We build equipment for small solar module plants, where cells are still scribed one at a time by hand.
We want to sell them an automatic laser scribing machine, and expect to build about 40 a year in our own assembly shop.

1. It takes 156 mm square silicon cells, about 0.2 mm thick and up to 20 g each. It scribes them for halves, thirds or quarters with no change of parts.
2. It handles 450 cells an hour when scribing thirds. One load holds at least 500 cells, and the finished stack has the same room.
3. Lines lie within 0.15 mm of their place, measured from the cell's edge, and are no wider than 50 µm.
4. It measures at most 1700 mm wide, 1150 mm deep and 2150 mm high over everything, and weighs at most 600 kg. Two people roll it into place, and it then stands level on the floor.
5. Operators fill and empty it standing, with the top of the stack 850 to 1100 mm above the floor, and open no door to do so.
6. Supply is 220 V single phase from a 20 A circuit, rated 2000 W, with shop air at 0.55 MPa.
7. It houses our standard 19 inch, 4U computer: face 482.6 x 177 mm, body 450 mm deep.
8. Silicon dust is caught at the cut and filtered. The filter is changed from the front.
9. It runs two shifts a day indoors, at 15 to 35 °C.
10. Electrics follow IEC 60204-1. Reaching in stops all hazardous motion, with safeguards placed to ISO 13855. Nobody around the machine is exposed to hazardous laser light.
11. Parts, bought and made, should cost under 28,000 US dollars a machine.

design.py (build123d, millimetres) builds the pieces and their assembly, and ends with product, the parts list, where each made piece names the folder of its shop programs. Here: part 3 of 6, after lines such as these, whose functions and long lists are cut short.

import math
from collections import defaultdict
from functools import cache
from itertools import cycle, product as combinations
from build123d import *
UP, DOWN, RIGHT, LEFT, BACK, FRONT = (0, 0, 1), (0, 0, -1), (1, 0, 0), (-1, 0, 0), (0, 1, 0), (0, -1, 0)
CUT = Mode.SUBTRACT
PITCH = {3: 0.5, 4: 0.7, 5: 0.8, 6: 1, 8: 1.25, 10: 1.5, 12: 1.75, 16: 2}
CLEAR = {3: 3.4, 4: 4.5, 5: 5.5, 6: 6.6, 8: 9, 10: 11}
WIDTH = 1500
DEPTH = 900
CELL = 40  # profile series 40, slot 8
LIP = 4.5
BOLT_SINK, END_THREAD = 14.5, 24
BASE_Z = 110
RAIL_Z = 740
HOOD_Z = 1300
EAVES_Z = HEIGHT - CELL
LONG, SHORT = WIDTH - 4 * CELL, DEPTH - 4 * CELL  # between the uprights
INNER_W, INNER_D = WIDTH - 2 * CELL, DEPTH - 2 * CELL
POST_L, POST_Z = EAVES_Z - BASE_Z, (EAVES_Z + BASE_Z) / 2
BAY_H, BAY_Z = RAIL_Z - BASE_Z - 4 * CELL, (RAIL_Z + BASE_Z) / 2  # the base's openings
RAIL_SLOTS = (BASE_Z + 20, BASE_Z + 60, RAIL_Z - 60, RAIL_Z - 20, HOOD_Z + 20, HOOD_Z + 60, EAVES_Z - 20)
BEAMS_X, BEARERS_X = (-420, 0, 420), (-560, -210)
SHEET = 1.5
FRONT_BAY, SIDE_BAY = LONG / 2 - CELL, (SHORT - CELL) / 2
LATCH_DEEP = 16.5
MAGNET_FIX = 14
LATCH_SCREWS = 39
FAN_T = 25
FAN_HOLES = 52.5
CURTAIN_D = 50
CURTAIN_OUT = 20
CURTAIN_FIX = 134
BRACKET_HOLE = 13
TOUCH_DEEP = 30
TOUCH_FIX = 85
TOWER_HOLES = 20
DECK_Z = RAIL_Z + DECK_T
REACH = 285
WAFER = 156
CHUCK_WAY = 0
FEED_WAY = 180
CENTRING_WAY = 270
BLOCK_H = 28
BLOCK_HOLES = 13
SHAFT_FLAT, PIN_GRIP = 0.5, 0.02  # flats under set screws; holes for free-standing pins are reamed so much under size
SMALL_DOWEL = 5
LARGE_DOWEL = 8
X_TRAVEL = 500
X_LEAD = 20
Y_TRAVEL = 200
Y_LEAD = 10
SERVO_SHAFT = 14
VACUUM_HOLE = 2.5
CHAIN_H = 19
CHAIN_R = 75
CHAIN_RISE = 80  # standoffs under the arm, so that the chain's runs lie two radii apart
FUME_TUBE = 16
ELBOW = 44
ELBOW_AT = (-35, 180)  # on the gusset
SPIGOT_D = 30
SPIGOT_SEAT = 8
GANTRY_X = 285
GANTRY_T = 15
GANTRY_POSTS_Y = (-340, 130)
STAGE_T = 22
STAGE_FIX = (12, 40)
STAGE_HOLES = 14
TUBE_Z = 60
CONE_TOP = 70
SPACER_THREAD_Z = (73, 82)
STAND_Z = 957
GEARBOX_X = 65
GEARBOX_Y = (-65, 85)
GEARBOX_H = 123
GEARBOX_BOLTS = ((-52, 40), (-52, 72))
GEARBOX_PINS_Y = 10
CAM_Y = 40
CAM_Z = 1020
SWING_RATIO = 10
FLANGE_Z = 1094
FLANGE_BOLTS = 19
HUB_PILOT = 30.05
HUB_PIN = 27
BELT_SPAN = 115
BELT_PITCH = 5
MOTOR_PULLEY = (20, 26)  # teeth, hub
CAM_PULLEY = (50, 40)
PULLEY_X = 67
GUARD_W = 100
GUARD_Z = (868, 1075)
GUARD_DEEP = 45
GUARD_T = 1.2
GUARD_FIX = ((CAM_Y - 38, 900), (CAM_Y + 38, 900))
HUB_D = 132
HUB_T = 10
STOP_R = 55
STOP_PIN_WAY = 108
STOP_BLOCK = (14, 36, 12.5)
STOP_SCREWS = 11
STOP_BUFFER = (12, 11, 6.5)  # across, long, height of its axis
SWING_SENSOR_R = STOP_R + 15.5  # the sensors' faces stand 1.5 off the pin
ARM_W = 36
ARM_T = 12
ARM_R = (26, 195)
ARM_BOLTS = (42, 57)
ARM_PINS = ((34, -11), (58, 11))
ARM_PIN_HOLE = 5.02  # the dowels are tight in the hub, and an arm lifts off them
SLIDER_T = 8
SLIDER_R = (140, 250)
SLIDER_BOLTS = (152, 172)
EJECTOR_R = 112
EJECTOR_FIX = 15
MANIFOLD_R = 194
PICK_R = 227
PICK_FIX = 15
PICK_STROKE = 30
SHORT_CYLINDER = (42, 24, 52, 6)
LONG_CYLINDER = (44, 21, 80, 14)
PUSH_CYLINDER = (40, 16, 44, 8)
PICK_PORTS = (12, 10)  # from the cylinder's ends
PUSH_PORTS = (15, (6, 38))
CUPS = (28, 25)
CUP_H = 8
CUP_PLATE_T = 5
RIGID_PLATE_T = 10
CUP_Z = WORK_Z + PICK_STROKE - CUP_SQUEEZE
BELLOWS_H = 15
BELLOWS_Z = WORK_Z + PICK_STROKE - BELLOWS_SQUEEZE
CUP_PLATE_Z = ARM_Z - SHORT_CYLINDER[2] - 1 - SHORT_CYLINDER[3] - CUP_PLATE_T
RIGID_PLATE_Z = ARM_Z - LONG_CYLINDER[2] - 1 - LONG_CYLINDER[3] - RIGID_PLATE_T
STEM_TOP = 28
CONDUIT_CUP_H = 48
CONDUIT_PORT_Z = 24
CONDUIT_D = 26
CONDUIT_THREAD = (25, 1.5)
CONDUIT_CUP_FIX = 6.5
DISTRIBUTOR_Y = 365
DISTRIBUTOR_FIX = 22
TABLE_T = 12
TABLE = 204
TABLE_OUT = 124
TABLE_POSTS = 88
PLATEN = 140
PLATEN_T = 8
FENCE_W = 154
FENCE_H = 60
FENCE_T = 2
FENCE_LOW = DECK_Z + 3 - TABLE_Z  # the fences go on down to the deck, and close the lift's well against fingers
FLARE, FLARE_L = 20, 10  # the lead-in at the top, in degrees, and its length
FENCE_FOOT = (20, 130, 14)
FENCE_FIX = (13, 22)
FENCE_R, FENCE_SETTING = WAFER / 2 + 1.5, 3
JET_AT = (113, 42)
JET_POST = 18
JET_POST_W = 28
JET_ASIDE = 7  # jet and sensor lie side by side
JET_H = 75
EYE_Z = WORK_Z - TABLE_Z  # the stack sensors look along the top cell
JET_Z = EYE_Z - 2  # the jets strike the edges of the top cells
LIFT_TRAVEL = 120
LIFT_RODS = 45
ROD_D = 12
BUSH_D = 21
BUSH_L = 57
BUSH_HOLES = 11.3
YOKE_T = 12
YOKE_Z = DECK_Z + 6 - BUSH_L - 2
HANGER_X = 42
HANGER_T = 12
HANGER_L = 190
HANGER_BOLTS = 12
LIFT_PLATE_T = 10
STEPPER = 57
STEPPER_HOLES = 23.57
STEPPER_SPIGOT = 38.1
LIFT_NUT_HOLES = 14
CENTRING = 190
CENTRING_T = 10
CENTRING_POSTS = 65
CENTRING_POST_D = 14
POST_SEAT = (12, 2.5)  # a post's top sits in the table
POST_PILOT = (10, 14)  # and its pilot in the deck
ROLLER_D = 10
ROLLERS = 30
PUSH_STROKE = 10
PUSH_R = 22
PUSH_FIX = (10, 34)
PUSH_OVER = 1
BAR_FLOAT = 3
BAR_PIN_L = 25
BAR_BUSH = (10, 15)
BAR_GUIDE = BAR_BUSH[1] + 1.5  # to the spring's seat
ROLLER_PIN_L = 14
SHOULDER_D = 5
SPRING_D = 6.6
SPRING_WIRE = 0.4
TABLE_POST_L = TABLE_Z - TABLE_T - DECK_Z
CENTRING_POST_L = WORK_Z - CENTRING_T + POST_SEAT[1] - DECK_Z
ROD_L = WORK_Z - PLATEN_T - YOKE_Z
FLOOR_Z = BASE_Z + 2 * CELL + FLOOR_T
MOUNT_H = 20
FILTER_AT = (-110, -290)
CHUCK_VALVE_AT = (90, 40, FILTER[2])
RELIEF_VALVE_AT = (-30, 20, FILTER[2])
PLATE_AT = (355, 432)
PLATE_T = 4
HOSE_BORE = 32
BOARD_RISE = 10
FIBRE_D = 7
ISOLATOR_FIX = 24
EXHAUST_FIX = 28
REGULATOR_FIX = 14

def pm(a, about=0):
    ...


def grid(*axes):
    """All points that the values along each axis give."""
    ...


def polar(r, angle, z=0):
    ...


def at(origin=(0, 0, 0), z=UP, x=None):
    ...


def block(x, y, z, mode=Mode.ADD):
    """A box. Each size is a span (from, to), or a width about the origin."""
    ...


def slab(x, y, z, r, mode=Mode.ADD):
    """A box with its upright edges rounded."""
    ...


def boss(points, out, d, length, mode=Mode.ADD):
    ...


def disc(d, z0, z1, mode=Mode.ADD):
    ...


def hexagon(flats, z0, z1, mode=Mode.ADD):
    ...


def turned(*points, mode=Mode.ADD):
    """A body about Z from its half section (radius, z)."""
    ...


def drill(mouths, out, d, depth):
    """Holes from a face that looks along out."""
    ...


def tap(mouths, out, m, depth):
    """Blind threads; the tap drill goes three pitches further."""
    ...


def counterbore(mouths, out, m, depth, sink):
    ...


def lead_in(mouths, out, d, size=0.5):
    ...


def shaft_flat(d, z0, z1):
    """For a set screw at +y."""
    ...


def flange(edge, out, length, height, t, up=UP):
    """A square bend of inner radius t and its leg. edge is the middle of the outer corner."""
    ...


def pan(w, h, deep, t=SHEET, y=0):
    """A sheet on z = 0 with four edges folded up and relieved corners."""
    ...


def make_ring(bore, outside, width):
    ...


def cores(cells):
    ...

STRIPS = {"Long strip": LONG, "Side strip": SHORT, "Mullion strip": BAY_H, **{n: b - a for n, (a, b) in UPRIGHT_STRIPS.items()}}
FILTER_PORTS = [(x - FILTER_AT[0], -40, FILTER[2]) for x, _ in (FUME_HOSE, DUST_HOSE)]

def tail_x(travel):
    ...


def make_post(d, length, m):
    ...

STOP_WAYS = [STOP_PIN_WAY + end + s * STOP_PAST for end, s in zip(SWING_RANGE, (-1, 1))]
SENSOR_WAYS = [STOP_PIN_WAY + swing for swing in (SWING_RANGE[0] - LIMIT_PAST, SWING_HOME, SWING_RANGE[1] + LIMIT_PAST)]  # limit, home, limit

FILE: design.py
def stop_places():
    """The middle of each stop block's underside. The hub's pin comes along +x, and meets the buffer end on."""
    behind_pin = LARGE_DOWEL / 2 + STOP_BUFFER[1] + STOP_BLOCK[0] / 2
    return [Pos(polar(STOP_R, way, GEARBOX_H)) * Rot(0, 0, way + s * 90) * Pos(behind_pin, 0) for way, s in zip(STOP_WAYS, (-1, 1))]


def stop_screws():
    return [tuple((place * Pos(0, y)).position) for place in stop_places() for y in pm(STOP_SCREWS)]


def swing_sensors():
    return [polar(SWING_SENSOR_R, way, GEARBOX_H) for way in SENSOR_WAYS]


def make_stop_block():
    thick, wide, high = STOP_BLOCK
    with BuildPart() as stop_block:
        block(thick, wide, (0, high))
        counterbore(grid(0, pm(STOP_SCREWS), high), UP, 5, high, 5.5)
        drill([(-thick / 2, 0, STOP_BUFFER[2])], LEFT, 6, thick)
    return stop_block.part


def make_gearbox_case():
    cam = CAM_Z - STAND_Z
    with BuildPart() as case:
        slab(2 * GEARBOX_X, GEARBOX_Y, (0, GEARBOX_H), 5)
        for y in GEARBOX_Y:  # waist between the two cast flanges
            block(2 * GEARBOX_X, pm(5, y), (24, GEARBOX_H - 22), CUT)
        slab(2 * GEARBOX_X - 24, (GEARBOX_Y[0] + 13, GEARBOX_Y[1] - 13), (14, GEARBOX_H - 20), 8, CUT)
        disc(40.1, 6, GEARBOX_H, CUT)
        disc(65, GEARBOX_H - 16, GEARBOX_H - 6, CUT)  # crossed roller bearing
        drill([(GEARBOX_X, CAM_Y, cam)], RIGHT, SERVO_SHAFT + 0.1, 2 * GEARBOX_X - 3)
        drill(grid(*GEARBOX_BOLTS, 0), DOWN, 6, 12)
        drill(grid(GEARBOX_BOLTS[0], GEARBOX_PINS_Y, 0), DOWN, SMALL_DOWEL, 11)
        drill(stop_screws(), UP, 5, 11)
        drill(swing_sensors(), UP, 3, 9)
        boss(grid(pm(GEARBOX_X - 14), GEARBOX_Y[0], (12, GEARBOX_H - 11)), FRONT, 8.5, 2)  # heads of the flanges' screws
        drill(grid(pm(GEARBOX_X - 14), GEARBOX_Y[0] - 2, (12, GEARBOX_H - 11)), FRONT, 4, 3)
    return case.part


def make_gearbox_plate():
    with BuildPart() as plate:
        slab(66, 44, (0, 1), 3)
    return plate.part


def make_gearbox_turret():  # its rollers run in the cam's rib
    cam, face = CAM_Z - STAND_Z, FLANGE_Z - STAND_Z
    with BuildPart() as turret:
        turned((0, 6.05), (20, 6.05), (20, GEARBOX_H + 1), (36, GEARBOX_H + 1), (36, face), (14.99, face), (14.99, face + 2), (14.5, face + 2.5), (0, face + 2.5))
        for k in range(SWING_RATIO):
            way = 90 + 360 * k / SWING_RATIO
            boss([polar(18, way, cam)], polar(1, way), 10, 9)
        drill(grid(pm(FLANGE_BOLTS), pm(FLANGE_BOLTS), face), UP, 6, 11)
        drill([(0, HUB_PIN, face)], UP, SMALL_DOWEL, 8)
    return turret.part


def make_gearbox_cam():
    with BuildPart() as cam:
        r, wall = SERVO_SHAFT / 2, GEARBOX_X - 12.05
        turned((0, 4 - GEARBOX_X), (r, 4 - GEARBOX_X), (r, -wall), (11, -wall), (11, -20), (20, -20), (14, -10), (12, 0), (14, 10), (20, 20), (11, 20), (11, wall),
               (r, wall), (r, PULLEY_X + 27), (0, PULLEY_X + 27))
        shaft_flat(SERVO_SHAFT, PULLEY_X, PULLEY_X + 27)
    return cam.part


def pulley_d(teeth):
    return round(teeth * BELT_PITCH / math.pi - 1.14, 1)


def make_pulley(teeth, hub):
    d = pulley_d(teeth)
    with BuildPart() as pulley:
        disc(d, 9, 26)
        boss([polar(d / 2 - 0.5, 360 * k / teeth, 9) for k in range(teeth)], UP, 3, 17, CUT)
        disc(hub, 0, 8)
        disc(d + 6, 8, 9)
        disc(d + 6, 26, 27)
        Hole(SERVO_SHAFT / 2)
        drill([(-hub / 2, 0, 4)], LEFT, 4, hub / 2)
    return pulley.part


def make_belt():  # the motor's pulley lies at the origin
    small, large = pulley_d(MOTOR_PULLEY[0]) / 2, pulley_d(CAM_PULLEY[0]) / 2
    lean = -math.degrees(math.asin((large - small) / BELT_SPAN))
    with BuildPart() as belt:
        with BuildSketch():
            for back, mode in ((1.8, Mode.ADD), (0, CUT)):
                (x0, y0, _), (x1, y1, _) = polar(small + back, lean), polar(large + back, lean)
                with BuildLine():
                    low = ThreePointArc((-x0, y0), (0, -small - back), (x0, y0))
                    high = ThreePointArc((x1, BELT_SPAN + y1), (0, BELT_SPAN + large + back), (-x1, BELT_SPAN + y1))
                    Line(low @ 1, high @ 0)
                    Line(high @ 1, low @ 0)
                make_face(mode=mode)
        extrude(amount=15)
    return belt.part


def make_belt_guard():  # y points down
    with BuildPart() as guard:
        pan(GUARD_W, GUARD_Z[1] - GUARD_Z[0], GUARD_DEEP, GUARD_T)
        drill([(y - CAM_Y, sum(GUARD_Z) / 2 - z, 0) for y, z in GUARD_FIX], DOWN, CLEAR[4], GUARD_T)
    return guard.part


ARM_WAYS = {"feed": FEED_WAY, "load": CENTRING_WAY, "unload": CHUCK_WAY}


def make_arm_hub():
    with BuildPart() as hub:
        disc(HUB_D, 0, HUB_T)
        disc(HUB_PILOT, 0, 3, CUT)  # on the turret's pilot
        lead_in([(0, 0, 0)], DOWN, HUB_PILOT)
        counterbore(grid(pm(FLANGE_BOLTS), pm(FLANGE_BOLTS), HUB_T), UP, 6, HUB_T, 6.5)
        drill([polar(r, way, HUB_T) for way in ARM_WAYS.values() for r in ARM_BOLTS], UP, 6, HUB_T)
        drill([(Rot(0, 0, way) * Pos(*p, HUB_T)).position for way in ARM_WAYS.values() for p in ARM_PINS], UP, SMALL_DOWEL, HUB_T)
        drill(grid(pm(CONDUIT_CUP_FIX), 0, HUB_T), UP, 4, HUB_T)
        drill([(0, HUB_PIN, HUB_T)], UP, SMALL_DOWEL, HUB_T)
        drill([polar(STOP_R, STOP_PIN_WAY, HUB_T)], UP, LARGE_DOWEL - PIN_GRIP, HUB_T)
    return hub.part

def make_conduit_cup():  # M25 x 1.5 at the top
    m, pitch = CONDUIT_THREAD
    with BuildPart() as cup:
        turned((0, 0), (22, 0), (22, CONDUIT_CUP_H - 6), (17, CONDUIT_CUP_H), (0, CONDUIT_CUP_H))
        disc(m - pitch, 6, CONDUIT_CUP_H, CUT)
        disc(m, CONDUIT_CUP_H - 12, CONDUIT_CUP_H, CUT)
        drill(grid(pm(CONDUIT_CUP_FIX), 0, 6), UP, CLEAR[4], 6)
        for way in ARM_WAYS.values():
            drill([polar(22, way, CONDUIT_PORT_Z)], polar(1, way), 14, 14)
    return cup.part


def make_conduit_gland():  # its socket swivels, so that the conduit itself doesn't twist
    with BuildPart() as gland:
        disc(CONDUIT_THREAD[0], -10, 0)
        hexagon(32, 0, 5)
        disc(31, 5, 18)
        disc(CONDUIT_D, 6, 18, CUT)
        Hole(10)
    return gland.part


def distributor_ports():
    """Three galleries, one over the other: picks down, picks up, ejectors."""
    return grid((-32, -21, -10), -15, (9, 20, 31))


def make_air_distributor():
    with BuildPart() as distributor:
        block((-40, 12), 30, (0, 40))
        slab(16, 2 * DISTRIBUTOR_FIX + 14, (0, 3), 3)
        drill(distributor_ports(), FRONT, 6, 8)
        drill(grid(0, pm(DISTRIBUTOR_FIX), 3), UP, CLEAR[5], 3)
    return distributor.part


def make_arm():
    with BuildPart() as arm:
        slab(ARM_R, ARM_W, (-ARM_T, 0), 3)
        drill(grid(ARM_BOLTS, 0, 0), UP, CLEAR[6], ARM_T)
        drill([(*p, 0) for p in ARM_PINS], UP, ARM_PIN_HOLE, ARM_T)
        drill(grid(pm(EJECTOR_FIX, EJECTOR_R), 0, 0), UP, 4, ARM_T)
        drill(grid(SLIDER_BOLTS, 0, 0), UP, 5, ARM_T)
    return arm.part


def make_arm_slider():  # its slots set the head over the stations
    with BuildPart() as slider:
        slab(SLIDER_R, ARM_W + 8, (0, SLIDER_T), 3)
        with BuildSketch():
            with Locations(*grid(SLIDER_BOLTS, 0)):
                SlotCenterToCenter(6, CLEAR[5])
        extrude(amount=SLIDER_T, mode=CUT)
        drill(grid(pm(PICK_FIX, PICK_R), 0, SLIDER_T) + grid(PICK_R, pm(PICK_FIX), SLIDER_T), UP, CLEAR[4], SLIDER_T)
        drill(grid(MANIFOLD_R, pm(PICK_FIX), SLIDER_T), UP, 4, SLIDER_T)
    return slider.part


def make_ejector():
    with BuildPart() as ejector:
        slab(44, 18, (0, 38), 2)
        block((-8, 8), 12, (37, 38), CUT)  # vacuum switch's display
        counterbore(grid(pm(EJECTOR_FIX), 0, 38), UP, 4, 38, 26)
    return ejector.part


def make_vacuum_manifold():
    with BuildPart() as manifold:
        slab(16, 40, (0, 10), 2)
        block(16, 20, (10, 22))
        boss(grid(8, pm(5), (8, 17)), RIGHT, 8, 5)
        boss([(-8, 0, 15)], LEFT, 10, 6)
        drill(grid(0, pm(PICK_FIX), 10), UP, CLEAR[4], 10)
    return manifold.part


def cylinder_bores(size, stroke):
    """Twin bores, with the rods toward -z."""
    _, thick, length, _ = size
    drill(grid(pm(thick / 2 - 1), 0, -length), DOWN, 6.1, 5)
    drill(grid(pm(thick / 2 - 1), 0, 5 - length), DOWN, thick / 2, stroke + 4)


def pick_ports(size):
    """The mouths of the two M5 ports, and the way that they look."""
    wide, thick, length, _ = size
    x, y, out = (-wide / 2, 0, LEFT) if size == LONG_CYLINDER else (0, thick / 2, BACK)
    return grid(x, y, (-PICK_PORTS[0], PICK_PORTS[1] - length)), out


def make_pick_cylinder(size):
    wide, thick, length, _ = size
    with BuildPart() as body:
        slab(wide, thick, (-length, 0), 2)
        for x, y in grid(pm(wide / 4), pm(thick / 2)):  # reed switch grooves
            block(pm(2, x), pm(2, y), (-length, 0), CUT)
        cylinder_bores(size, PICK_STROKE)
        drill(grid(pm(PICK_FIX), 0, 0), UP, 4, 9)
        drill(*pick_ports(size), 5, 5)
        if size == LONG_CYLINDER:
            drill(grid(0, -thick / 2, (-length * 3 / 8, -length * 3 / 4)), FRONT, 6, 4)  # spare mounting holes
    return body.part


def make_cylinder_rod(size, stroke):  # drawn in
    wide, thick, length, plate = size
    with BuildPart() as rod:
        slab(wide, thick - 2, (-length - 1 - plate, -length - 1), 2)
        boss(grid(pm(thick / 2 - 1), 0, -length - 1), UP, 6, stroke + 6)
        boss(grid(pm(thick / 2 - 1), 0, 5 - length + stroke), UP, thick / 2 - 0.1, 4)
        drill(grid(pm(PICK_FIX), 0, -length - 1 - plate), DOWN, 4, plate)
    return rod.part


def cup_places(z):
    return grid(pm(CUPS[0], REACH), pm(CUPS[1]), z)


def cup_plate(t):
    with BuildSketch() as outline:
        with Locations((REACH, 0)):
            Rectangle(2 * CUPS[0] + 18, 2 * CUPS[1] + 20)
        with Locations((PICK_R - 22, 0)):
            Rectangle(REACH - PICK_R, 42, align=(Align.MIN, Align.CENTER))
        fillet(outline.vertices(), 5.5)
        with Locations((REACH, 0)):
            RectangleRounded(32, 28, 6, mode=CUT)
    extrude(outline.sketch, t)


def make_cup_plate():
    with BuildPart() as plate:
        cup_plate(CUP_PLATE_T)
        drill(cup_places(CUP_PLATE_T), UP, 8, CUP_PLATE_T)
        drill(grid(pm(PICK_FIX, PICK_R), 0, CUP_PLATE_T), UP, CLEAR[4], CUP_PLATE_T)
    return plate.part


def make_rigid_cup_plate():
    with BuildPart() as plate:
        cup_plate(RIGID_PLATE_T)
        drill(cup_places(RIGID_PLATE_T), UP, 5, RIGID_PLATE_T)
        drill(grid(PICK_R, pm(PICK_FIX), RIGID_PLATE_T), UP, CLEAR[4], RIGID_PLATE_T)
    return plate.part


def make_sprung_stem():  # z = 0 is the cup plate's underside
    low = CUP_Z + CUP_H - CUP_PLATE_Z
    with BuildPart() as stem:
        disc(8, -16, 14)
        hexagon(12, -4, 0)
        disc(5, low - 3, STEM_TOP)
        hexagon(8, low, low + 12)
        hexagon(6.5, 17, 21)
        Hole(1)
    return stem.part


def make_rigid_stem():
    low = BELLOWS_Z + BELLOWS_H - RIGID_PLATE_Z
    with BuildPart() as stem:
        disc(5, low - 3, 4.5)
        hexagon(8, low, 0)
        Hole(1)
    return stem.part


def make_suction_cup():
    with BuildPart() as cup:
        turned((7.5, 0), (7.5, 0.6), (4, 4), (4, CUP_H), (2.5, CUP_H), (2.5, CUP_H - 3), (1, CUP_H - 3), (1, 2), (6.5, 0))
    return cup.part


def make_bellows_cup():  # one and a half folds, 5 of stroke
    with BuildPart() as cup:
        turned((7.5, 0), (7.5, 0.6), (4.2, 3.5), (7.5, 6.5), (4, 9.5), (4, BELLOWS_H), (2.5, BELLOWS_H), (2.5, BELLOWS_H - 3), (1, BELLOWS_H - 3), (1, 9.5), (2.8, 9.5),
               (6.3, 6.5), (3, 3.5), (6.5, 0))
    return cup.part


# ---------------------------------------------------------------- magazines and lifts

def fence_screws(z):
    return [tuple((Rot(0, 0, way) * Pos(FENCE_R + FENCE_T + FENCE_FIX[0], y, z)).position) for way in range(0, 360, 90) for y in pm(FENCE_FIX[1])]


def jet_post_screws(z):
    return [(JET_AT[0], y, z) for middle in pm(JET_AT[1]) for y in pm(JET_ASIDE, middle)]


def make_magazine_table():  # fences and stack pass through it: the magazine holds 120 of cells, some 600
    opening = 2 * (FENCE_R + FENCE_T) + FENCE_SETTING
    with BuildPart() as table:
        slab((-TABLE / 2, TABLE_OUT), TABLE, (-TABLE_T, 0), 4)
        slab(opening, opening, (-TABLE_T, 0), 6, CUT)
        counterbore(grid(pm(TABLE_POSTS), pm(TABLE_POSTS), 0), UP, 6, TABLE_T, 7)
        drill(fence_screws(0), UP, 4, TABLE_T)
        drill(jet_post_screws(0), UP, CLEAR[5], TABLE_T)
    return table.part


def make_magazine_post():
    return make_post(20, TABLE_POST_L, 6)


def make_fence_foot():  # spot welded to a fence
    reach, wide, high = FENCE_FOOT
    with BuildPart() as foot:
        block((2 * FENCE_T, reach), wide, (0, FENCE_T))
        flange((0, 0, 0), LEFT, wide, high, FENCE_T)
        with BuildSketch():
            with Locations(*grid(FENCE_FIX[0], pm(FENCE_FIX[1]))):
                SlotCenterToCenter(FENCE_SETTING, CLEAR[4])
        extrude(amount=FENCE_T, mode=CUT)
    return foot.part


def fence_wall(top_wide):
    """The face that guides the cells lies on z = 0, and y counts up from the table."""
    knee, lip = FENCE_H - FLARE_L - 1, Vector(polar(FLARE_L, FLARE))
    block(top_wide, (FENCE_LOW, knee), (0, FENCE_T))
    with BuildSketch(Plane.YZ) as section:
        with BuildLine():
            outer, inner = CenterArc((knee, 2 * FENCE_T), 2 * FENCE_T, 270, FLARE), CenterArc((knee, 2 * FENCE_T), FENCE_T, 270, FLARE)
            Polyline(outer @ 1, outer @ 1 + lip, inner @ 1 + lip, inner @ 1)
            Line(inner @ 0, outer @ 0)
        make_face()
    extrude(section.sketch, top_wide / 2, both=True)


def make_fence():
    with BuildPart() as fence:
        fence_wall(FENCE_W)
    return fence.part


def make_open_fence():  # its shoulders lie under the top cell, for sensors and jets, and just over the raised platen's lower face
    with BuildPart() as fence:
        fence_wall(2 * (JET_AT[1] - JET_ASIDE - 8))
        block(FENCE_W, (FENCE_LOW, EYE_Z - 7), (0, FENCE_T))
    return fence.part


def make_jet_post():  # parts the top cells with air, and carries the stack sensor; y points up
    with BuildPart() as post:
        block(JET_POST_W, (0, JET_H), JET_POST)
        tap(grid(pm(JET_ASIDE), 0, 0), FRONT, 5, 12)
        tap([(-JET_ASIDE, JET_Z, JET_POST / 2)], UP, 5, 6)
        drill([(-JET_ASIDE, JET_Z, JET_POST / 2)], UP, 2, JET_POST)
        drill([(JET_ASIDE, EYE_Z, JET_POST / 2)], UP, 6, JET_POST)
    return post.part


def make_barrel_sensor(m, length):  # the lock nut seats on z = 0
    with BuildPart() as sensor:
        disc(m, -length, 14)
        hexagon(m + 4, 0, 3)
    return sensor.part


def make_platen():
    with BuildPart() as platen:
        slab(PLATEN, PLATEN, (-PLATEN_T, 0), 8)
        counterbore(grid(0, pm(LIFT_RODS), 0), UP, 5, PLATEN_T, 5.2)
    return platen.part


def make_lift_rod():
    return make_post(ROD_D, ROD_L, 5)


def make_ball_bush():  # its flange seats on z = 0
    with BuildPart() as bush:
        disc(BUSH_D - 0.01, 6 - BUSH_L, 0)
        disc(42, 0, 6)
        Hole(ROD_D / 2 + 0.02)
        drill(grid(pm(BUSH_HOLES), pm(BUSH_HOLES), 6), UP, CLEAR[4], 6)
    return bush.part


def make_lift_yoke():
    with BuildPart() as yoke:
        slab(36, 2 * LIFT_RODS + 24, (-YOKE_T, 0), 4)
        Hole(9.25)
        drill(grid(0, pm(LIFT_RODS), 0), UP, CLEAR[5], YOKE_T)
        drill(grid(0, pm(LIFT_NUT_HOLES), 0), UP, 4, YOKE_T)
    return yoke.part


LIFT_SENSORS_Z = (YOKE_Z, YOKE_Z - YOKE_T - LIFT_TRAVEL + 2)  # the yoke's edge reaches each 2 before its stop
LIFT_PLATE_Z = RAIL_Z - HANGER_L - LIFT_PLATE_T
LIFT_BUFFERS = 30  # from the screw


def make_lift_hanger():  # y counts from the deck's underside
    with BuildPart() as hanger:
        block(40, (-HANGER_L, 0), HANGER_T)
        tap(grid(pm(HANGER_BOLTS), 0, 0), BACK, 6, 14)
        tap(grid(pm(HANGER_BOLTS), -HANGER_L, 0), FRONT, 6, 14)
        drill([(0, z - RAIL_Z, HANGER_T / 2) for z in LIFT_SENSORS_Z], UP, 8, HANGER_T)
    return hanger.part


def make_lift_plate():
    with BuildPart() as plate:
        slab(2 * HANGER_X + 20, 80, (0, LIFT_PLATE_T), 4)
        Hole(STEPPER_SPIGOT / 2 + 0.05)
        drill(grid(pm(HANGER_X), pm(HANGER_BOLTS), LIFT_PLATE_T), UP, CLEAR[6], LIFT_PLATE_T)
        drill(grid(pm(STEPPER_HOLES), pm(STEPPER_HOLES), LIFT_PLATE_T), UP, 4, LIFT_PLATE_T)
        drill(grid(0, pm(LIFT_BUFFERS), LIFT_PLATE_T), UP, 6, LIFT_PLATE_T)
    return plate.part


def make_stepper_case():
    with BuildPart() as case:
        block(STEPPER, STEPPER, (-56, -5))
        chamfer(case.edges().filter_by(Axis.Z), 16)
        slab(STEPPER, STEPPER, (-5, 0), 4)
        disc(STEPPER_SPIGOT, 0, 1.6)
        block((STEPPER / 2, STEPPER / 2 + 6), 16, (-52, -42))  # socket
        drill(grid(pm(STEPPER_HOLES), pm(STEPPER_HOLES), 0), UP, CLEAR[4], 5)
        disc(12.1, -52, 2, CUT)
        disc(35, -44.1, -11.9, CUT)
    return case.part


def make_lead_screw():  # Tr12 x 2, one with the stepper's rotor
    with BuildPart() as screw:
        disc(12, -51, 190)
        chamfer(screw.edges().sort_by(Axis.Z)[-1], 1)
        disc(34.5, -44, -12)
    return screw.part


def make_lead_nut():
    with BuildPart() as nut:
        disc(18, -20, 0)
        slab(22, 38, (0, 5), 6)
        Hole(6.05)
        drill(grid(0, pm(LIFT_NUT_HOLES), 5), UP, CLEAR[4], 5)
    return nut.part


# ---------------------------------------------------------------- centring table

PUSH_WAYS = {"front pusher": 0, "side pusher": 90}
FINGER_R = WAFER / 2 + ROLLER_D / 2 - PUSH_OVER  # drawn in, with no cell; a cell holds the bar back against its springs


def datum_pins(z):
    return grid(-WAFER / 2 - 3, pm(ROLLERS + 15), z) + grid(pm(ROLLERS + 15), -WAFER / 2 - 3, z)


def make_centring_table():
    with BuildPart() as table:
        slab(CENTRING, CENTRING, (-CENTRING_T, 0), 5)
        with BuildSketch():  # the rollers run in these notches
            with Locations(*[Rot(0, 0, way) * Pos(FINGER_R + 10, y) for way in PUSH_WAYS.values() for y in pm(ROLLERS)]):
                SlotCenterToCenter(22, ROLLER_D + 3)
        extrude(amount=-CENTRING_T, mode=CUT)
        drill([(0, 0, -CENTRING_T)], DOWN, SPIGOT_D, SPIGOT_SEAT)
        lead_in([(0, 0, -CENTRING_T)], DOWN, SPIGOT_D)
        drill([(0, 0, 0), *(polar(8, way) for way in range(0, 360, 60))], UP, VACUUM_HOLE, CENTRING_T)
        drill(grid(pm(CENTRING_POSTS), pm(CENTRING_POSTS), -CENTRING_T), DOWN, *POST_SEAT)
        counterbore(grid(pm(CENTRING_POSTS), pm(CENTRING_POSTS), 0), UP, 6, CENTRING_T, 4)
        drill(datum_pins(0), UP, 6 - PIN_GRIP, CENTRING_T)
        drill([polar(PUSH_R + r, way) for way in PUSH_WAYS.values() for r in PUSH_FIX], UP, 3, CENTRING_T)
    return table.part


def make_centring_post():
    low, top = -POST_PILOT[1], CENTRING_POST_L
    with BuildPart() as post:
        disc(CENTRING_POST_D, 0, top - POST_SEAT[1] - 0.5)
        disc(POST_SEAT[0] - 0.04, 0, top)
        disc(POST_PILOT[0] - 0.04, low, 0)
        ends = post.edges().filter_by(GeomType.CIRCLE).sort_by(Axis.Z)
        chamfer([ends[0], ends[-1]], 0.5)
        tap([(0, 0, top)], UP, 6, 14)
        tap([(0, 0, low)], DOWN, 6, 14)
    return post.part


def push_ports():
    return grid(PUSH_PORTS[0], -PUSH_CYLINDER[1] / 2, [-r for r in PUSH_PORTS[1]])


def make_push_cylinder():
    wide, thick, length, _ = PUSH_CYLINDER
    with BuildPart() as body:
        slab(wide, thick, (-length, 0), 1.5)
        cylinder_bores(PUSH_CYLINDER, PUSH_STROKE)
        drill([(0, thick / 2, -r) for r in PUSH_FIX], BACK, CLEAR[3], thick)
        drill(push_ports(), FRONT, 5, 5)
    return body.part


def make_push_bar():  # a ball bush guides it on one shoulder screw; the other lies in a wide hole and only keeps it level
    length = BAR_PIN_L - BAR_FLOAT
    with BuildPart() as bar:
        block((-7, length - 7), 2 * ROLLERS + 14, 14)
        drill(grid(0, pm(ROLLERS), 7), UP, 5, 14)  # for heat-set inserts
        drill(grid(length - 7, pm(PICK_FIX), 0), RIGHT, SHOULDER_D + 0.5, length)
        drill([(-7, PICK_FIX, 0)], LEFT, BAR_BUSH[0] - 2 * PIN_GRIP, BAR_BUSH[1])
        drill(grid(length - 7, pm(PICK_FIX), 0), RIGHT, SPRING_D + 1, length - BAR_GUIDE)
    return bar.part


def make_push_spring():
    return make_ring(SPRING_D - 2 * SPRING_WIRE, SPRING_D, BAR_PIN_L - BAR_GUIDE)


def make_roller():
    with BuildPart() as roller:
        disc(ROLLER_D, 0, ROLLER_PIN_L - 0.2)
        chamfer(roller.edges().sort_by(Axis.Z)[-1], 0.5)
        Hole(SHOULDER_D / 2 + 0.05)
    return roller.part


# ---------------------------------------------------------------- pieces

PIECES, SCREWS = {}, {}
BUTTONS = {"Start button": "#169a4a", "Halt button": "#b8262b", "Reset button": "#dcc84a", "Mode selector": "#161616", "Emergency stop": "#d0202a"}


def made(material, finish, *names, **more):
    for name in names:
        PIECES[name] = {"folder": name.lower().replace(" ", "_"), "material": material, "finish": finish, **more}


def bought(name, sold_as, material, finish, grams, *threads):
    PIECES[name] = {"bought": sold_as, "material": material, "finish": finish, "grams": grams, "threads": sum(threads, [])}


def female(m, mouths, out, depth, pitch=None):
    return [{"male": False, "d": m, "pitch": pitch or PITCH[m], "from": p, "to": [c - depth * w for c, w in zip(p, out)]} for p in mouths]


def male(m, z0, z1, pitch=None):
    return [{"male": True, "d": m, "pitch": pitch or PITCH[m], "from": [0, 0, z0], "to": [0, 0, z1]}]


SILVER = "aluminium"
PANEL_GREY = "#b9b9ad paint"
IVORY = "#d6d4c4 paint"
BLACK = "#1e1e1e paint"
made("aluminium 6063-T6", SILVER, "Upright", "Corner post", "Long rail", "Side rail", "Door rail", "Cross beam", "Mullion", "Side mullion", "Hood rail", "Head rail",
     "Side head rail", "Bearer", "Roof rail", "Side roof rail", "Scribe base", "Cross base", "Scribe cover", "Cross cover")
made("PVC", "#2f74c8 plastic", *STRIPS, flexible=True)
made("steel DC01", PANEL_GREY, "Fascia", "Hood back panel", "Hood side panel", "Left panel", "Rear panel", "Inlet panel", "Roof panel", "Front door", "Side door", "Fan door", "Cable cover",
     "Keyboard shelf")
made("galvanised steel DX51D", "zinc steel", "Floor pan", "Back plate", "Computer shelf")
made("stainless steel 304", "stainless steel", "Curtain bracket", "Fence", "Open fence", "Fence foot", "Chain arm", "Belt guard", "Push spring")
made("acrylic", "clear", "Window")
made("mild steel S235", IVORY, "Foot plate", "Gantry foot", "Gantry post", "Gantry gusset")
made("mild steel S235", "chrome", "Left deck", "Right deck")
made("mild steel S235", "zinc steel", "Sensor dog", "Stop block")
made("aluminium 6061-T6", SILVER, "Gantry beam", "Carriage", "Tail block", "Bearing retainer", "Saddle", "Chuck post", "Chuck base", "Chuck plate", "Hose elbow", "Hose spigot",
     "Head plate", "Head bracket", "Stand leg", "Stand table", "Motor plate", "Arm hub", "Conduit cup", "Arm", "Arm slider", "Cup plate", "Rigid cup plate", "Magazine table",
     "Magazine post", "Jet post", "Platen", "Lift yoke", "Lift hanger", "Lift plate", "Centring table", "Centring post")
made("aluminium 6061-T6", BLACK, "End cap")
made("aluminium 6061-T6", "black anodised aluminium", "Drive housing", "Nozzle shroud")
made("aluminium 6061-T6", "black anodised aluminium", "Lens tube", threads=female(30, [(0, 0, TUBE_Z)], DOWN, 11, 1) + female(28, [(0, 0, SPACER_THREAD_Z[0])], DOWN, 11, 1))
made("aluminium 6061-T6", "black anodised aluminium", "Lens spacer", threads=male(28, *SPACER_THREAD_Z, 1))
made("aluminium 6061-T6", "black anodised aluminium", "Nozzle cone", threads=male(30, CONE_TOP, TUBE_Z + 2, 1))
made("stainless steel 303", "stainless steel", "Bearing spacer")
made("hardened shaft steel", "ground steel", "Lift rod")
made("acetal (POM)", "white plastic", "Roller", "Push bar")
made("FR4", "green plastic", "Interlock board")

for kind, standard, sizes in (
    ("Cap screw", "ISO4762", "3x12 3x14 3x22 4x12 4x14 4x16 4x20 4x50 5x12 5x16 5x20 5x30 6x12 6x14 6x16 6x20 6x25 6x30 6x35 8x25 8x30 8x45 10x20"),
    ("Button screw", "ISO7380", "3x5 3x6 3x8 4x6 4x8 4x10 4x12 4x16 5x8 5x10 5x12 6x12 6x16"),
    ("Countersunk screw", "ISO10642", "4x14 5x14 6x25"),
    ("Set screw", "ISO4026", "4x8"),
):
    for size in sizes.split():
        SCREWS[f"{kind} M{size}"] = (kind, *map(int, size.split("x")))
        PIECES[f"{kind} M{size}"] = {"bought": f"{standard} M{size}"}
PIECES |= {f"Nut M{m}": {"bought": f"ISO4032 M{m}"} for m in (4, 5, 6)}
PIECES |= {f"Dowel {size}": {"bought": f"ISO2338 {size}"} for size in ("5x16", "5x20", "6x12", "8x20", "8x28")}
PIECES |= {"Thin nut M16": {"bought": "ISO4035 M16"}, "Lock nut M12x1": {"bought": "ISO4035 M12x1"}, "Nozzle O-ring": {"bought": "ORING 27x1.5"},
           "Optics O-ring": {"bought": "ORING 21x2"}, "Floating bearing inner ring": {"bought": "BEARING 6000"}, "Floating bearing outer ring": {"bought": "BEARING 6000"}}
PIECES |= {"Lock nut M5": {"bought": "ISO7040 M5"}, "Washer M5": {"bought": "ISO7089 M5"}, "Clinch nut": {"bought": "CLINCH M5"}, "Thread insert": {"bought": "INSERT M4x8"}}
for name, length, grams in (("Roller", ROLLER_PIN_L, 4.3), ("Guide", BAR_PIN_L, 6.3)):
    bought(f"{name} screw, thread lock", f"shoulder screw {SHOULDER_D} x {length}, M4, 12.9", "alloy steel 12.9", "blackened steel", grams, male(4, -2, -8))
for m in (4, 5, 6):
    bought(f"Hammer nut M{m}", f"hammer-head slot nut M{m} with spring leaf, 19 x 7.8, for a slot 8 with lips of 4.5", "mild steel", "zinc steel", 5,
           female(m, [(0, 0, 2.2 - LIP)], UP, 7.2))

# Cabinet fittings
bought("Corner cap", "ball corner for 40 x 40 round profile, die-cast", "aluminium", "#dcdcdc paint", 70)
bought("Levelling foot", "machine foot M16, steel base 80 with rubber pad, 800 kg", "steel", "chrome", 420, male(16, 44, 125))
bought("Foot pad", PIECES["Levelling foot"]["bought"], "hard rubber", "black rubber", 50)
bought("Castor fork", "low swivel castor, top plate 68 x 68, wheel 56 x 32 polyurethane, 200 kg", "steel", BLACK, 300)
bought("Castor wheel", PIECES["Castor fork"]["bought"], "polyurethane", "#a23a2a plastic", 110)
bought("Hinge frame leaf", "profile hinge 48 x 58, die-cast zinc, 180 degrees", "zinc", "chrome", 55)
bought("Hinge door leaf", PIECES["Hinge frame leaf"]["bought"], "zinc", "chrome", 50)
bought("Latch case", "flush quarter-turn cabinet latch 30 x 88 with detent", "zinc", "chrome", 120, female(3, grid(0, pm(LATCH_SCREWS), 0), DOWN, 4.2))
bought("Latch lever", PIECES["Latch case"]["bought"], "zinc", BLACK, 25, female(4, [(0, 0, -LATCH_DEEP - 0.05)], DOWN, 10))
bought("Latch tongue", PIECES["Latch case"]["bought"], "steel", "zinc steel", 28)
bought("Door switch", "magnetic safety door switch 24 V, 2 NC", "PA6", "red plastic", 35)
bought("Door magnet", "coded actuating magnet with two brass threads M3", "PA6", "red plastic", 12, female(3, grid(pm(MAGNET_FIX), 0, 0), DOWN, 8))
bought("Fan frame", "axial fan 120 x 120 x 25, 24 V 4 W, frame tapped M4", "aluminium", BLACK, 150, female(4, grid(pm(FAN_HOLES), pm(FAN_HOLES), 0), DOWN, FAN_T))
bought("Fan rotor", PIECES["Fan frame"]["bought"], "PBT", "black plastic", 70)
bought("Fan grille", "finger guard for fan 120", "ABS", "#3a3632 plastic", 45)
bought("Light curtain bar", "safety light curtain bar, 320 field, 24 V 3 W, type 4", "aluminium", "#dba521 paint", 520,
       female(4, grid(0, CURTAIN_OUT - BRACKET_HOLE - CURTAIN_D / 2, pm(CURTAIN_FIX)), RIGHT, 8))
bought("Light curtain lens", PIECES["Light curtain bar"]["bought"], "PC", "#1c1412 plastic", 50)
bought("Hose bush", "flared push-in bushing 48 for plate 15", "PA6", "grey plastic", 11)
bought("Hose clamp", "worm drive hose clamp 25 to 40, band 9, DIN 3017", "stainless steel", "stainless steel", 15)
bought("Grommet", "cable bushing 30 for plate 15", "rubber", "black rubber", 5)
bought("Split grommet", "split slide-in cable grommet 40 x 23 for wall 5.5", "rubber", "black rubber", 6)
bought("Diamond pin", "diamond locating pin 5 x 20, shank r6, head 8 long", "bearing steel", "ground steel", 2.6)
bought("Panel shim", "slotted shim 24 x 24 x 1.5, slot 6", "stainless steel", "stainless steel", 6)
bought("Large washer M6", "heavy washer DIN 7349, M6, 17 x 3", "mild steel", "zinc steel", 4.6)
bought("Tie saddle", "screw-on cable tie saddle 18 x 18", "PA6", "white plastic", 4)
for name, d, grams in (("Fibre", FIBRE_D, 1), ("Fume tube", FUME_TUBE, 1.5), ("Conduit", CONDUIT_D, 2)):
    bought(f"{name} clip", f"P-clip for {d} mm, band 12, hole M4", "PA6", "black plastic", grams)

# Controls
bought("Computer", "industrial computer 19 inch 4U with motion card, 220 V 250 W", "steel", "#262626 paint", 13000)
bought("Computer lock", PIECES["Computer"]["bought"], "zinc", "chrome", 15)
bought("Computer lamp", PIECES["Computer"]["bought"], "PC", "#2fd27a plastic", 1)
bought("Touch panel", "touch panel 7 inch, 24 V 8 W", "ABS", "#2c2c32 plastic", 520, female(4, grid(pm(TOUCH_FIX), 0, -TOUCH_DEEP), DOWN, 8))
bought("Touch screen", PIECES["Touch panel"]["bought"], "glass", "#dfe6fa plastic", 40)
bought("Panel clip", "mounting clip for touch panel", "steel", "zinc steel", 20)
bought("Monitor", "open-frame monitor 10 inch, 24 V 12 W", "steel", "#26262a paint", 1300)
bought("Monitor screen", PIECES["Monitor"]["bought"], "glass", "#c9daf2 plastic", 80)
for name, colour in BUTTONS.items():
    sold_as = "emergency stop button 16 mm, mushroom head, twist release, 2 NC" if name == "Emergency stop" else f"{name.lower()} 16 mm, rectangular bezel, 24 V"
    bought(f"{name} body", sold_as, "PA6", "black plastic", 9, male(16, -0.5, -12, 1))
    bought(f"{name} head", sold_as, "PC", f"{colour} plastic", 3)
bought("Ring nut", "panel nut M16 x 1", "PA6", "grey plastic", 1, female(16, [(0, 0, 0)], DOWN, 4, 1))
bought("Tower body", "signal tower, three LED tiers, folding base, 24 V 5 W", "ABS", "#f1efe0 plastic", 320, female(4, grid(pm(TOWER_HOLES), 0, 0), DOWN, 8))
for name, colour in (("Green", "#9df0c0"), ("Amber", "#ecc32c"), ("Red", "#d8443c")):
    bought(f"{name} tower lens", PIECES["Tower body"]["bought"], "PC", f"{colour} plastic", 22)
bought("Keyboard", "compact wireless keyboard", "ABS", "#1e1e1e plastic", 420)
bought("Mouse", "wireless mouse", "ABS", "#1a1a1a plastic", 80)

# Equipment in the base
bought("Laser source", "pulsed fibre laser source 30 W 1064 nm, air cooled, 220 V 250 W", "aluminium", "#c8ccd0 paint", 11000)
bought("Blower", "side channel blower 220 V 250 W", "aluminium", "#8c9296 paint", 9000)
bought("Dust filter", "dust filter box with a front-loading cartridge, three inlets and a relief port", "steel", "#9aa0a4 paint", 5600,
       female(HOSE_BORE, [FILTER_PORTS[1], RELIEF_VALVE_AT], UP, 18, 1.5), female(16, [CHUCK_VALVE_AT], UP, 12, 1.5))
bought("Filter cartridge", PIECES["Dust filter"]["bought"], "polyester", "white plastic", 350)
bought("Filter cover", PIECES["Dust filter"]["bought"], "steel", "#9aa0a4 paint", 550)
bought("Relief valve", "vacuum relief valve DN 25 with silencer, set to 0.1 bar, 60 m3/h", "aluminium", SILVER, 300, male(HOSE_BORE, 0, -15, 1.5))
bought("Chuck valve", "3/2 vacuum solenoid valve DN 10, normally open, 12 mm push-in, 24 V 8 W", "aluminium", SILVER, 260, male(16, 0, -10, 1.5))
bought("Exhaust port", "flanged exhaust silencer with a spigot for hose 32", "aluminium", SILVER, 190, female(4, grid(pm(EXHAUST_FIX), 0, 0), DOWN, 8))
bought("Vacuum valve", "3/2 vacuum solenoid valve DN 20, normally open, 24 V 18 W", "aluminium", SILVER, 650, male(HOSE_BORE, 0, -15, 1.5))
bought("Rubber mount", "rubber mount 20 x 20 M5, stud and tapped hole", "steel and rubber", "black rubber", 18, male(5, 0, -6), female(5, [(0, 0, MOUNT_H)], UP, 8))
bought("Servo drive", "AC servo drive 220 V 400 W, 2.8 A, 8.4 A peak, with two-channel safe torque off and dynamic brake", "PC-ABS V0", "#2a2c30 plastic", 950)
bought("Stepper drive", "stepper drive 24 V 4.2 A", "aluminium", BLACK, 280)
bought("Mains filter", "mains filter 250 V 20 A", "steel", "zinc steel", 350)
bought("Power supply", "enclosed power supply 24 V 350 W, 14.6 A, 215 x 115 x 30, with mounting brackets", "aluminium", SILVER, 790)
PIECES["Earth stud"] = {"bought": "STUD M4x12"}
bought("Toothed washer", "toothed lock washer DIN 6798 A, M4", "spring steel", "zinc steel", 0.1)
bought("Earth lug", "crimp ring terminal M4, 4 mm2", "copper", "tin", 1)
bought("Earth bar", "earth terminal bar, 14 ways, 6 mm2", "brass", "brass", 105)
bought("Loom ring", "open cable ring 100 x 52", "PA6", "black plastic", 15)
bought("Junction box", "junction box with 24 keyed M8 sockets and two 19-pin M23 trunk sockets, 24 V 6 A", "PBT", "#2c2c30 plastic", 320)
bought("DIN rail", "top-hat rail 35 x 7.5, 500 long", "steel", "zinc steel", 167)
bought("Wire duct", "slotted wire duct 40 x 60, 640 long", "PVC", "grey plastic", 200)
for name, sold_as, colour, grams in (("PLC", "PLC 24 V, 36 inputs, 24 transistor outputs", "#3a3d42", 600),
                                     ("PLC extension", "PLC extension on the side bus, 24 V, 8 inputs, 8 transistor outputs of 2 A", "#3a3d42", 110),
                                     ("Safety relay", "configurable safety relay 24 V, 20 safe inputs, 8 safe outputs of 2 A, PL e", "#e0c020", 380),
                                     ("Contactor", "contactor 18 A with mirror contact, coil 24 V", "#d8d8d8", 350),
                                     ("Motor starter", "motor starter with overload protection 0.2 to 2.4 A, control 24 V", "#5a7a5a", 210),
                                     ("Residual current breaker", "circuit breaker with RCD 20 A 30 mA, 2 poles", "#ececec", 220),
                                     ("Terminal row", "terminal row with fuses and earth terminals", "#8c8c8c", 160)):
    bought(name, sold_as, "PA6 V0", f"{colour} plastic", grams)
bought("Board standoff", "hexagon standoff M3 x 10, male and female", "brass", "brass", 2, male(3, 0, -5), female(3, [(0, 0, BOARD_RISE)], UP, 6))
bought("Guard standoff", "hexagon standoff M4 x 45, male and female", "brass", "nickel", 15, male(4, 0, -8), female(4, [(0, 0, GUARD_DEEP)], UP, 8))
bought("Isolator switch", "lockable main switch 32 A, 2 poles", "PA6 V0", "black plastic", 150, female(4, grid(pm(ISOLATOR_FIX), pm(ISOLATOR_FIX), -SHEET), UP, 12))
bought("Isolator handle", PIECES["Isolator switch"]["bought"], "PA6", "red plastic", 40)
bought("Gland", "cable gland M16 x 1.5 for 10 mm", "PA6", "black plastic", 9, male(16, 0, -10, 1.5))
bought("Gland nut", "thin panel nut M16x1.5, hexagon 19, 2.8 thick, brass", "brass", "nickel", 2.6, female(16, [(0, 0, 0)], DOWN, 2.8, 1.5))
for name, sold_as, colour, grams in (("Hand valve", "lockable 3/2 shut-off and exhaust valve G1/4", "#b8262b", 180),
                                     ("Air regulator", "filter regulator G1/4 with gauge, branch and pressure switch, 500 L/min", "#c8c8c0", 400),
                                     ("Dump valve", "two-channel monitored exhaust and soft-start solenoid valve G1/4, 24 V 4 W", "#c8c8c0", 420)):
    bought(name, sold_as, "aluminium", f"{colour} paint", grams, female(4, grid(pm(REGULATOR_FIX), 0, 0), DOWN, 8))
bought("Bulkhead union", "push-in bulkhead elbow M16 x 1.5, 8 mm tube", "brass", "nickel", 45, male(16, 0, -12, 1.5))
bought("Air distributor", "push-in distributor block, three galleries with one inlet and three outlets each", "PBT", "#55554e plastic", 70)
bought("Speed controller", "one-way flow control elbow M5, 4 mm tube, meter-out, with lock nut", "brass", "nickel", 8, male(5, 0, -3.5))
bought("Jet throttle", "needle throttle elbow M5, 4 mm tube, meter-in, with lock nut", "brass", "nickel", 8, male(5, 0, -3.5))
bought("Conduit gland", "swivel conduit gland M25 x 1.5", "PA6", "black plastic", 12, male(25, 0, -10, 1.5))
bought("Valve bank", "valve bank, five 5/2 double solenoid valves 24 V, with a multipole plug", "aluminium", "#3c3a38 paint", 650)

# Linear modules and head
for title, travel, lead in (("Scribe", X_TRAVEL, X_LEAD), ("Cross", Y_TRAVEL, Y_LEAD)):
    rail, screw = f"profile rail 15 with two blocks, {travel + 160} long, 11.4 kN", f"ball screw and nut 16 x {lead}, thread {tail_x(travel)} long"
    bought(f"{title} guide rail", rail, "bearing steel", "ground steel", round(1.45 * (travel + 160)))
    bought(f"{title} guide block", rail, "bearing steel", "ground steel", 180, female(4, grid(pm(BLOCK_HOLES), pm(BLOCK_HOLES), BLOCK_H), UP, 5))
    bought(f"{title} ball screw", screw, "bearing steel", "bright steel", round(1.5 * tail_x(travel)), male(12, -20, -31, 1))
    bought(f"{title} ball nut", screw, "bearing steel", "grey steel", 210)
bought("Fixed bearing inner ring", "angular contact ball bearing 7001, 12 x 28 x 8", "bearing steel", "ground steel", 7)
bought("Fixed bearing outer ring", PIECES["Fixed bearing inner ring"]["bought"], "bearing steel", "ground steel", 16)
bought("Circlip", "external circlip DIN 471, 10 x 1", "spring steel", "blackened steel", 0.4)
bought("Coupling", "disc coupling 32 x 34, bores 14 and 10, 4 N m", "aluminium", SILVER, 60, female(4, [(0, 16, 8)], BACK, 9), female(4, [(0, 16, 26)], BACK, 11))
bought("End buffer", "urethane stop buffer 20 x 20 on a steel stud M6", "polyurethane", "#c89a3c plastic", 12, male(6, 0, -6))
bought("Swing buffer", "urethane stop buffer 12 x 11 on a steel stud M6", "polyurethane", "#c89a3c plastic", 6, male(6, 0, -8))
bought("Limit sensor", "flat inductive proximity sensor, range 4 mm, 24 V, home and limit switch", "PBT", "#e08020 plastic", 12)
for watts, torque, grams in ((400, 1.27, 1050), (200, 0.64, 700)):
    sold_as = f"AC servo motor {watts} W, 220 V, {torque} N m, 3000 rpm, with 17-bit encoder"
    bought(f"Servo case {watts} W", sold_as, "aluminium and steel", BLACK, grams)
    bought(f"Servo rotor {watts} W", sold_as, "steel", "ground steel", grams // 3)
bought("Focus stage", "dovetail stage 40 x 110, 50 travel, self-locking micrometer screw and lock", "aluminium", BLACK, 190, female(4, grid(pm(STAGE_FIX[0]), pm(STAGE_FIX[1]), 0), DOWN, 9))
bought("Focus table", PIECES["Focus stage"]["bought"], "brass", BLACK, 150, female(4, grid(pm(STAGE_HOLES), pm(STAGE_HOLES), STAGE_T), UP, 9))
bought("Collimator", "fibre collimator with isolator, 34 across, beam 7", "aluminium", SILVER, 420)
bought("Focus lens", "singlet lens 25 mm, plano-convex, f 100 mm, coated for 1064 nm", "glass", "clear glass", 3)
bought("Guard glass", "guard window 25 x 2, fused silica", "glass", "clear glass", 2)
bought("Suction fitting", "push-in fitting M16 x 1, 16 mm tube, bore 12", "brass", "nickel", 32, male(16, 0, -6, 1))
bought("Vacuum elbow", "swivel push-in elbow M12 x 1.5, 12 mm tube", "brass", "nickel", 36, male(12, 0, -7, 1.5))
bought("Chain end", f"end bracket for an energy chain {CHAIN_H} high, radius {CHAIN_R}", "PA6", "black plastic", 5)
bought("Chain standoff", f"hexagon standoff M4 x {CHAIN_RISE}, male and female", "steel", "zinc steel", 27, male(4, 0, -8), female(4, [(0, 0, CHAIN_RISE)], UP, 8))
bought("Blanking plate", "blanking plate 43 x 17 for a connector", "ABS", "#d6d4c4 plastic", 1)

# Handling
bought("Gearbox case", "roller gear cam reducer 10:1, sealed, with crossed roller output bearing", "cast iron", "#6b6638 paint", 7000,
       female(6, grid(*GEARBOX_BOLTS, 0), DOWN, 12), female(5, stop_screws(), UP, 11), female(3, swing_sensors(), UP, 9))
bought("Gearbox turret", PIECES["Gearbox case"]["bought"], "steel", "ground steel", 1500, female(6, grid(pm(FLANGE_BOLTS), pm(FLANGE_BOLTS), FLANGE_Z - STAND_Z), UP, 11))
bought("Gearbox cam", PIECES["Gearbox case"]["bought"], "steel", "ground steel", 480)
bought("Gearbox plate", PIECES["Gearbox case"]["bought"], "aluminium", SILVER, 8)
for name, (teeth, hub), grams in (("Pulley", MOTOR_PULLEY, 36), ("Cam pulley", CAM_PULLEY, 250)):
    bought(name, f"timing pulley HTD 5M, {teeth} teeth, for belt 15, bore 14", "aluminium", SILVER, grams, female(4, [(-hub / 2, 0, 4)], LEFT, (hub - SERVO_SHAFT) / 2))
bought("Belt", "timing belt HTD 410-5M, 15 wide", "rubber", "black rubber", 23)
bought("Ejector", "vacuum ejector with valve and vacuum switch, 24 V", "PBT", "#a8a89c plastic", 70)
bought("Vacuum manifold", "push-in manifold, one 6 mm to four 4 mm", "PBT", "#55554e plastic", 20)
for name, sold_as, size, grams in (("Compact", "compact guided air cylinder, twin bores 12 x 30, with reed switches", SHORT_CYLINDER, 120),
                                   ("Twin-rod", "twin-rod air cylinder, bores 12 x 30, with reed switches", LONG_CYLINDER, 170)):
    bought(f"{name} cylinder", sold_as, "aluminium", SILVER, grams, female(4, grid(pm(PICK_FIX), 0, 0), UP, 9), female(5, *pick_ports(size), 5))
    bought(f"{name} cylinder rod", sold_as, "steel and aluminium", SILVER, 45, female(4, grid(pm(PICK_FIX), 0, -size[2] - 1 - size[3]), DOWN, size[3]))
bought("Push cylinder", "twin-rod air cylinder, bores 8 x 10, with reed switches", "aluminium", SILVER, 60, female(5, push_ports(), FRONT, 5))
bought("Push rod", PIECES["Push cylinder"]["bought"], "steel and aluminium", SILVER, 18, female(4, grid(pm(PICK_FIX), 0, -PUSH_CYLINDER[2] - 1 - PUSH_CYLINDER[3]), DOWN, PUSH_CYLINDER[3]))
bought("Sprung stem", "vacuum suction cup 15 mm on a sprung stem M8 x 1, 6 N", "brass", "nickel", 16, male(8, 0, 14, 1))
bought("Rigid stem", "vacuum bellows suction cup 15 mm, 1.5 folds, silicone, on a fixed stem M5, 6 N", "brass", "nickel", 6, male(5, 0, 4.5))

for kind in ("Sprung", "Rigid"):
    bought(f"{kind} suction cup", PIECES[f"{kind} stem"]["bought"], "silicone", "#d8d8d0 plastic" if kind == "Sprung" else "black rubber", 0.5)
PIECES["Rigid suction cup"]["flexible"] = True  # its bellows fold
bought("Push-in fitting", "push-in fitting M5, 4 mm tube", "brass", "nickel", 4, male(5, 0, -4))
bought("Stack sensor", "fibre optic stack height sensor M6, 24 V", "brass", "nickel", 10, male(6, 0, -20))
bought("Lift limit sensor", "inductive proximity sensor M8 x 1, range 4 (1.6 on aluminium), 24 V, home and limit switch", "brass", "nickel", 18, male(8, 0, -29, 1))
bought("Ball bush", "linear ball bush 12 x 21 x 57, long, flanged, 657 N", "bearing steel", "ground steel", 120)
bought("Guide bush", "linear ball bush 5 x 10 x 15, standard, 167 N", "bearing steel", "ground steel", 4)
bought("Stepper case", "lead screw stepper motor NEMA 23, 1.2 N m, 2.8 A, Tr12 x 2, with nut", "steel", BLACK, 560)
bought("Lead screw", PIECES["Stepper case"]["bought"], "steel", "bright steel", 380)
bought("Lead nut", PIECES["Stepper case"]["bought"], "bronze", "brass", 50)


# ---------------------------------------------------------------- where each copy goes, in the order of assembly

PLACES, BODIES = defaultdict(list), defaultdict(list, frame=[])
ORDER, JOINS, JOINTS, STOPS, COUPLES, SPRINGS, DRIVES, TOOLS, EARTH_POINTS = [], [], [], [], [], [], [], [], {}


class Bench:
    """Places copies in a frame of its own, and notes their body and their step of the assembly."""

    def __init__(self, frame=Location(), body="frame", steps=ORDER):
        self.frame, self.body, self.steps = frame, body, steps

    def on(self, frame=Location(), body=None):
        return Bench(self.frame * frame, body or self.body, self.steps)

    def aside(self, name, body=None):
        self.steps.append({"group": name, "steps": []})
        return Bench(self.frame, body or self.body, self.steps[-1]["steps"])

    def point(self, p=(0, 0, 0)):
        return [round(v, 3) for v in (self.frame * Pos(*p)).position]

    def way(self, v):
        return [round(a - b, 3) for a, b in zip(self.point(v), self.point())]

    def add(self, piece, *places, body=None):
        names = [f"{piece}-{len(PLACES[piece]) + k + 1}" for k in range(len(places))]
        PLACES[piece] += [self.frame * place for place in places]
        BODIES[body or self.body] += names
        return names

    def step(self, names, way=UP, travel=60):
        self.steps.append({"put": names, "from": self.way(way), "travel": travel})
        return names

    def along(self, names, *moves):
        self.steps.append({"put": names, "path": [self.way(move) for move in moves]})
        return names

    def then(self, *moves):
        """The rest of the last step's way, outward."""
        step = self.steps[-1]
        travel = step.pop("travel")
        step["path"] = [[travel * v for v in step.pop("from")], *map(self.way, moves)]

    def put(self, piece, places=Location(), way=UP, travel=60, body=None):
        return self.step(self.add(piece, *(places if isinstance(places, list) else [places]), body=body), way, travel)

    def unit(self, pieces, place=Location(), way=UP, travel=60):
        """The parts of a bought unit; a part that moves is (piece, body)."""
        parts = [p if isinstance(p, tuple) else (p, None) for p in pieces]
        return self.step([self.add(piece, place, body=body)[0] for piece, body in parts], way, travel)

    def fit(self, piece, seats, out=UP, travel=None, body=None):
        """Screws, nuts and the like, whose z points out of the face that they seat on."""
        length = SCREWS[piece][2] if piece in SCREWS else 12
        return self.put(piece, [at(p, out) for p in seats], out, travel or length + 8, body)

    def slot_nuts(self, m, seats, out, slot):
        for p in seats:
            self.put(f"Hammer nut M{m}", at(p, out, slot), out, 70)
            self.steps[-1]["turn"] = {"at": self.point(p), "axis": self.way(out), "angle": 90}

    def joint(self, name, kind, origin, axis, on=None, **more):
        JOINTS.append({"name": name, "type": kind, "on": on or self.body, "moves": name, "at": self.point(origin), "axis": self.way(axis), **more})


def join(how, copies, host):
    JOINS.extend([copy, host, how] for copy in copies)


def stop(joint, value, a, b):
    STOPS.append({"joint": joint, "at": value, "between": [a, b]})


def fit_earth_stud(name, b, t=SHEET):
    """b: on the sheet's far face, with z through the sheet and y along the lug."""
    join("press", b.put("Earth stud", Location(), DOWN, 20), name)
    for piece, z in (("Toothed washer", 0), ("Earth lug", 0.5), ("Nut M4", 1.5)):
        b.put(piece, Pos(0, 0, t + z), UP, 14)
    EARTH_POINTS[name] = b.on(Pos(0, 0, t + 1))


def fit_earth_screw(name, b):
    """b: on the face, over a thread."""
    for piece, z in (("Toothed washer", 0), ("Earth lug", 0.5), ("Button screw M4x10", 1.5)):
        b.put(piece, Pos(0, 0, z), UP, 20)
    EARTH_POINTS[name] = b.on(Pos(0, 0, 1))


def moved(points, way, by):
    return [tuple(c + by * w for c, w in zip(p, way)) for p in points]


# Each wall as seen from outside: x to the right, y inward
WALLS = {name: (Rot(0, 0, way) * Pos(0, -(WIDTH if way % 180 else DEPTH) / 2), SHORT if way % 180 else LONG)
         for name, way in (("front", 0), ("right", 90), ("rear", 180), ("left", 270))}
PANEL = at((PLATE_AT[0], INNER_D / 2 - PLATE_T, PLATE_AT[1]), FRONT, RIGHT)
BOXES = {"base": at((0, -130, RAIL_Z - 2 * CELL), DOWN, BACK), "hood": at((BEARERS_X[1] + CELL / 2, 215, HOOD_Z + CELL / 2), RIGHT, BACK)}
HOOD_EARTH = BOXES["hood"] * Pos(-445, 0)
FILTER_BOX = Pos(*FILTER_AT, FLOOR_Z)
TABLE_VALVE, CHUCK_VALVE = FILTER_BOX * Pos(FILTER_PORTS[1]), FILTER_BOX * Pos(CHUCK_VALVE_AT)
FUME_ELBOW = Pos(GANTRY_X + ELBOW_AT[0], GANTRY_POSTS_Y[0] + (GANTRY_T + ELBOW) / 2, DECK_Z + GANTRY_T + ELBOW_AT[1]) * Rot(0, 0, 180)
DISTRIBUTOR = Pos(BEARERS_X[1], DISTRIBUTOR_Y, HOOD_Z + CELL)
INLETS = WALLS["rear"][0] * at((CELL + FRONT_BAY / 2, 0, BAY_Z), FRONT, RIGHT)
SHOP = Bench()


def wall(name):
    return SHOP.on(WALLS[name][0])


def facing(x, z):
    """On a wall's outer face: z outward, y up."""
    return at((x, 0, z), FRONT, RIGHT)


def behind(x, z, way=RIGHT):
    return at((x, 0, z), BACK, way)


def wall_slots(name):
    return [z for z in RAIL_SLOTS if WALLS[name][1] == SHORT or z != HOOD_Z + 60]


def build_wall_frame(name):
    span, mid = WALLS[name][1], CELL / 2
    b, long = wall(name).aside(f"{name} frame"), span == LONG
    rail = "Long rail" if long else "Door rail" if name == "right" else "Side rail"
    b.put(rail, at((0, mid, BASE_Z + CELL), RIGHT, FRONT))
    b.put("Upright", at((-span / 2 - mid, mid, POST_Z), UP, LEFT), LEFT)
    if name != "left":
        b.put("Mullion" if long else "Side mullion", at((0, mid, BAY_Z), UP, FRONT), FRONT)
    b.put(rail, at((0, mid, RAIL_Z - CELL), LEFT, FRONT), FRONT)
    if long:
        b.put("Hood rail", at((0, mid, HOOD_Z + mid), RIGHT if name == "front" else LEFT, FRONT), FRONT)
    else:
        b.put("Side rail", at((0, mid, HOOD_Z + CELL), RIGHT, FRONT), FRONT)
    b.put("Head rail" if long else "Side head rail", at((0, mid, EAVES_Z - mid), RIGHT, FRONT), FRONT)
    seat = span / 2 + CELL - BOLT_SINK
    b.fit("Cap screw M8x45", grid(-seat, mid, wall_slots(name)), LEFT, 70)
    if name != "left":
        b.fit("Cap screw M8x45", grid(cores(1 + long), mid, BASE_Z + CELL + BOLT_SINK), DOWN, 101)
        b.fit("Cap screw M8x45", grid(cores(1 + long), mid, RAIL_Z - CELL - BOLT_SINK), UP, 110)
    b.put("Upright", at((span / 2 + mid, mid, POST_Z), UP, RIGHT), RIGHT)
    b.fit("Cap screw M8x45", grid(seat, mid, wall_slots(name)), RIGHT, 70)
    wall(name).step([f"@{name} frame"], FRONT)
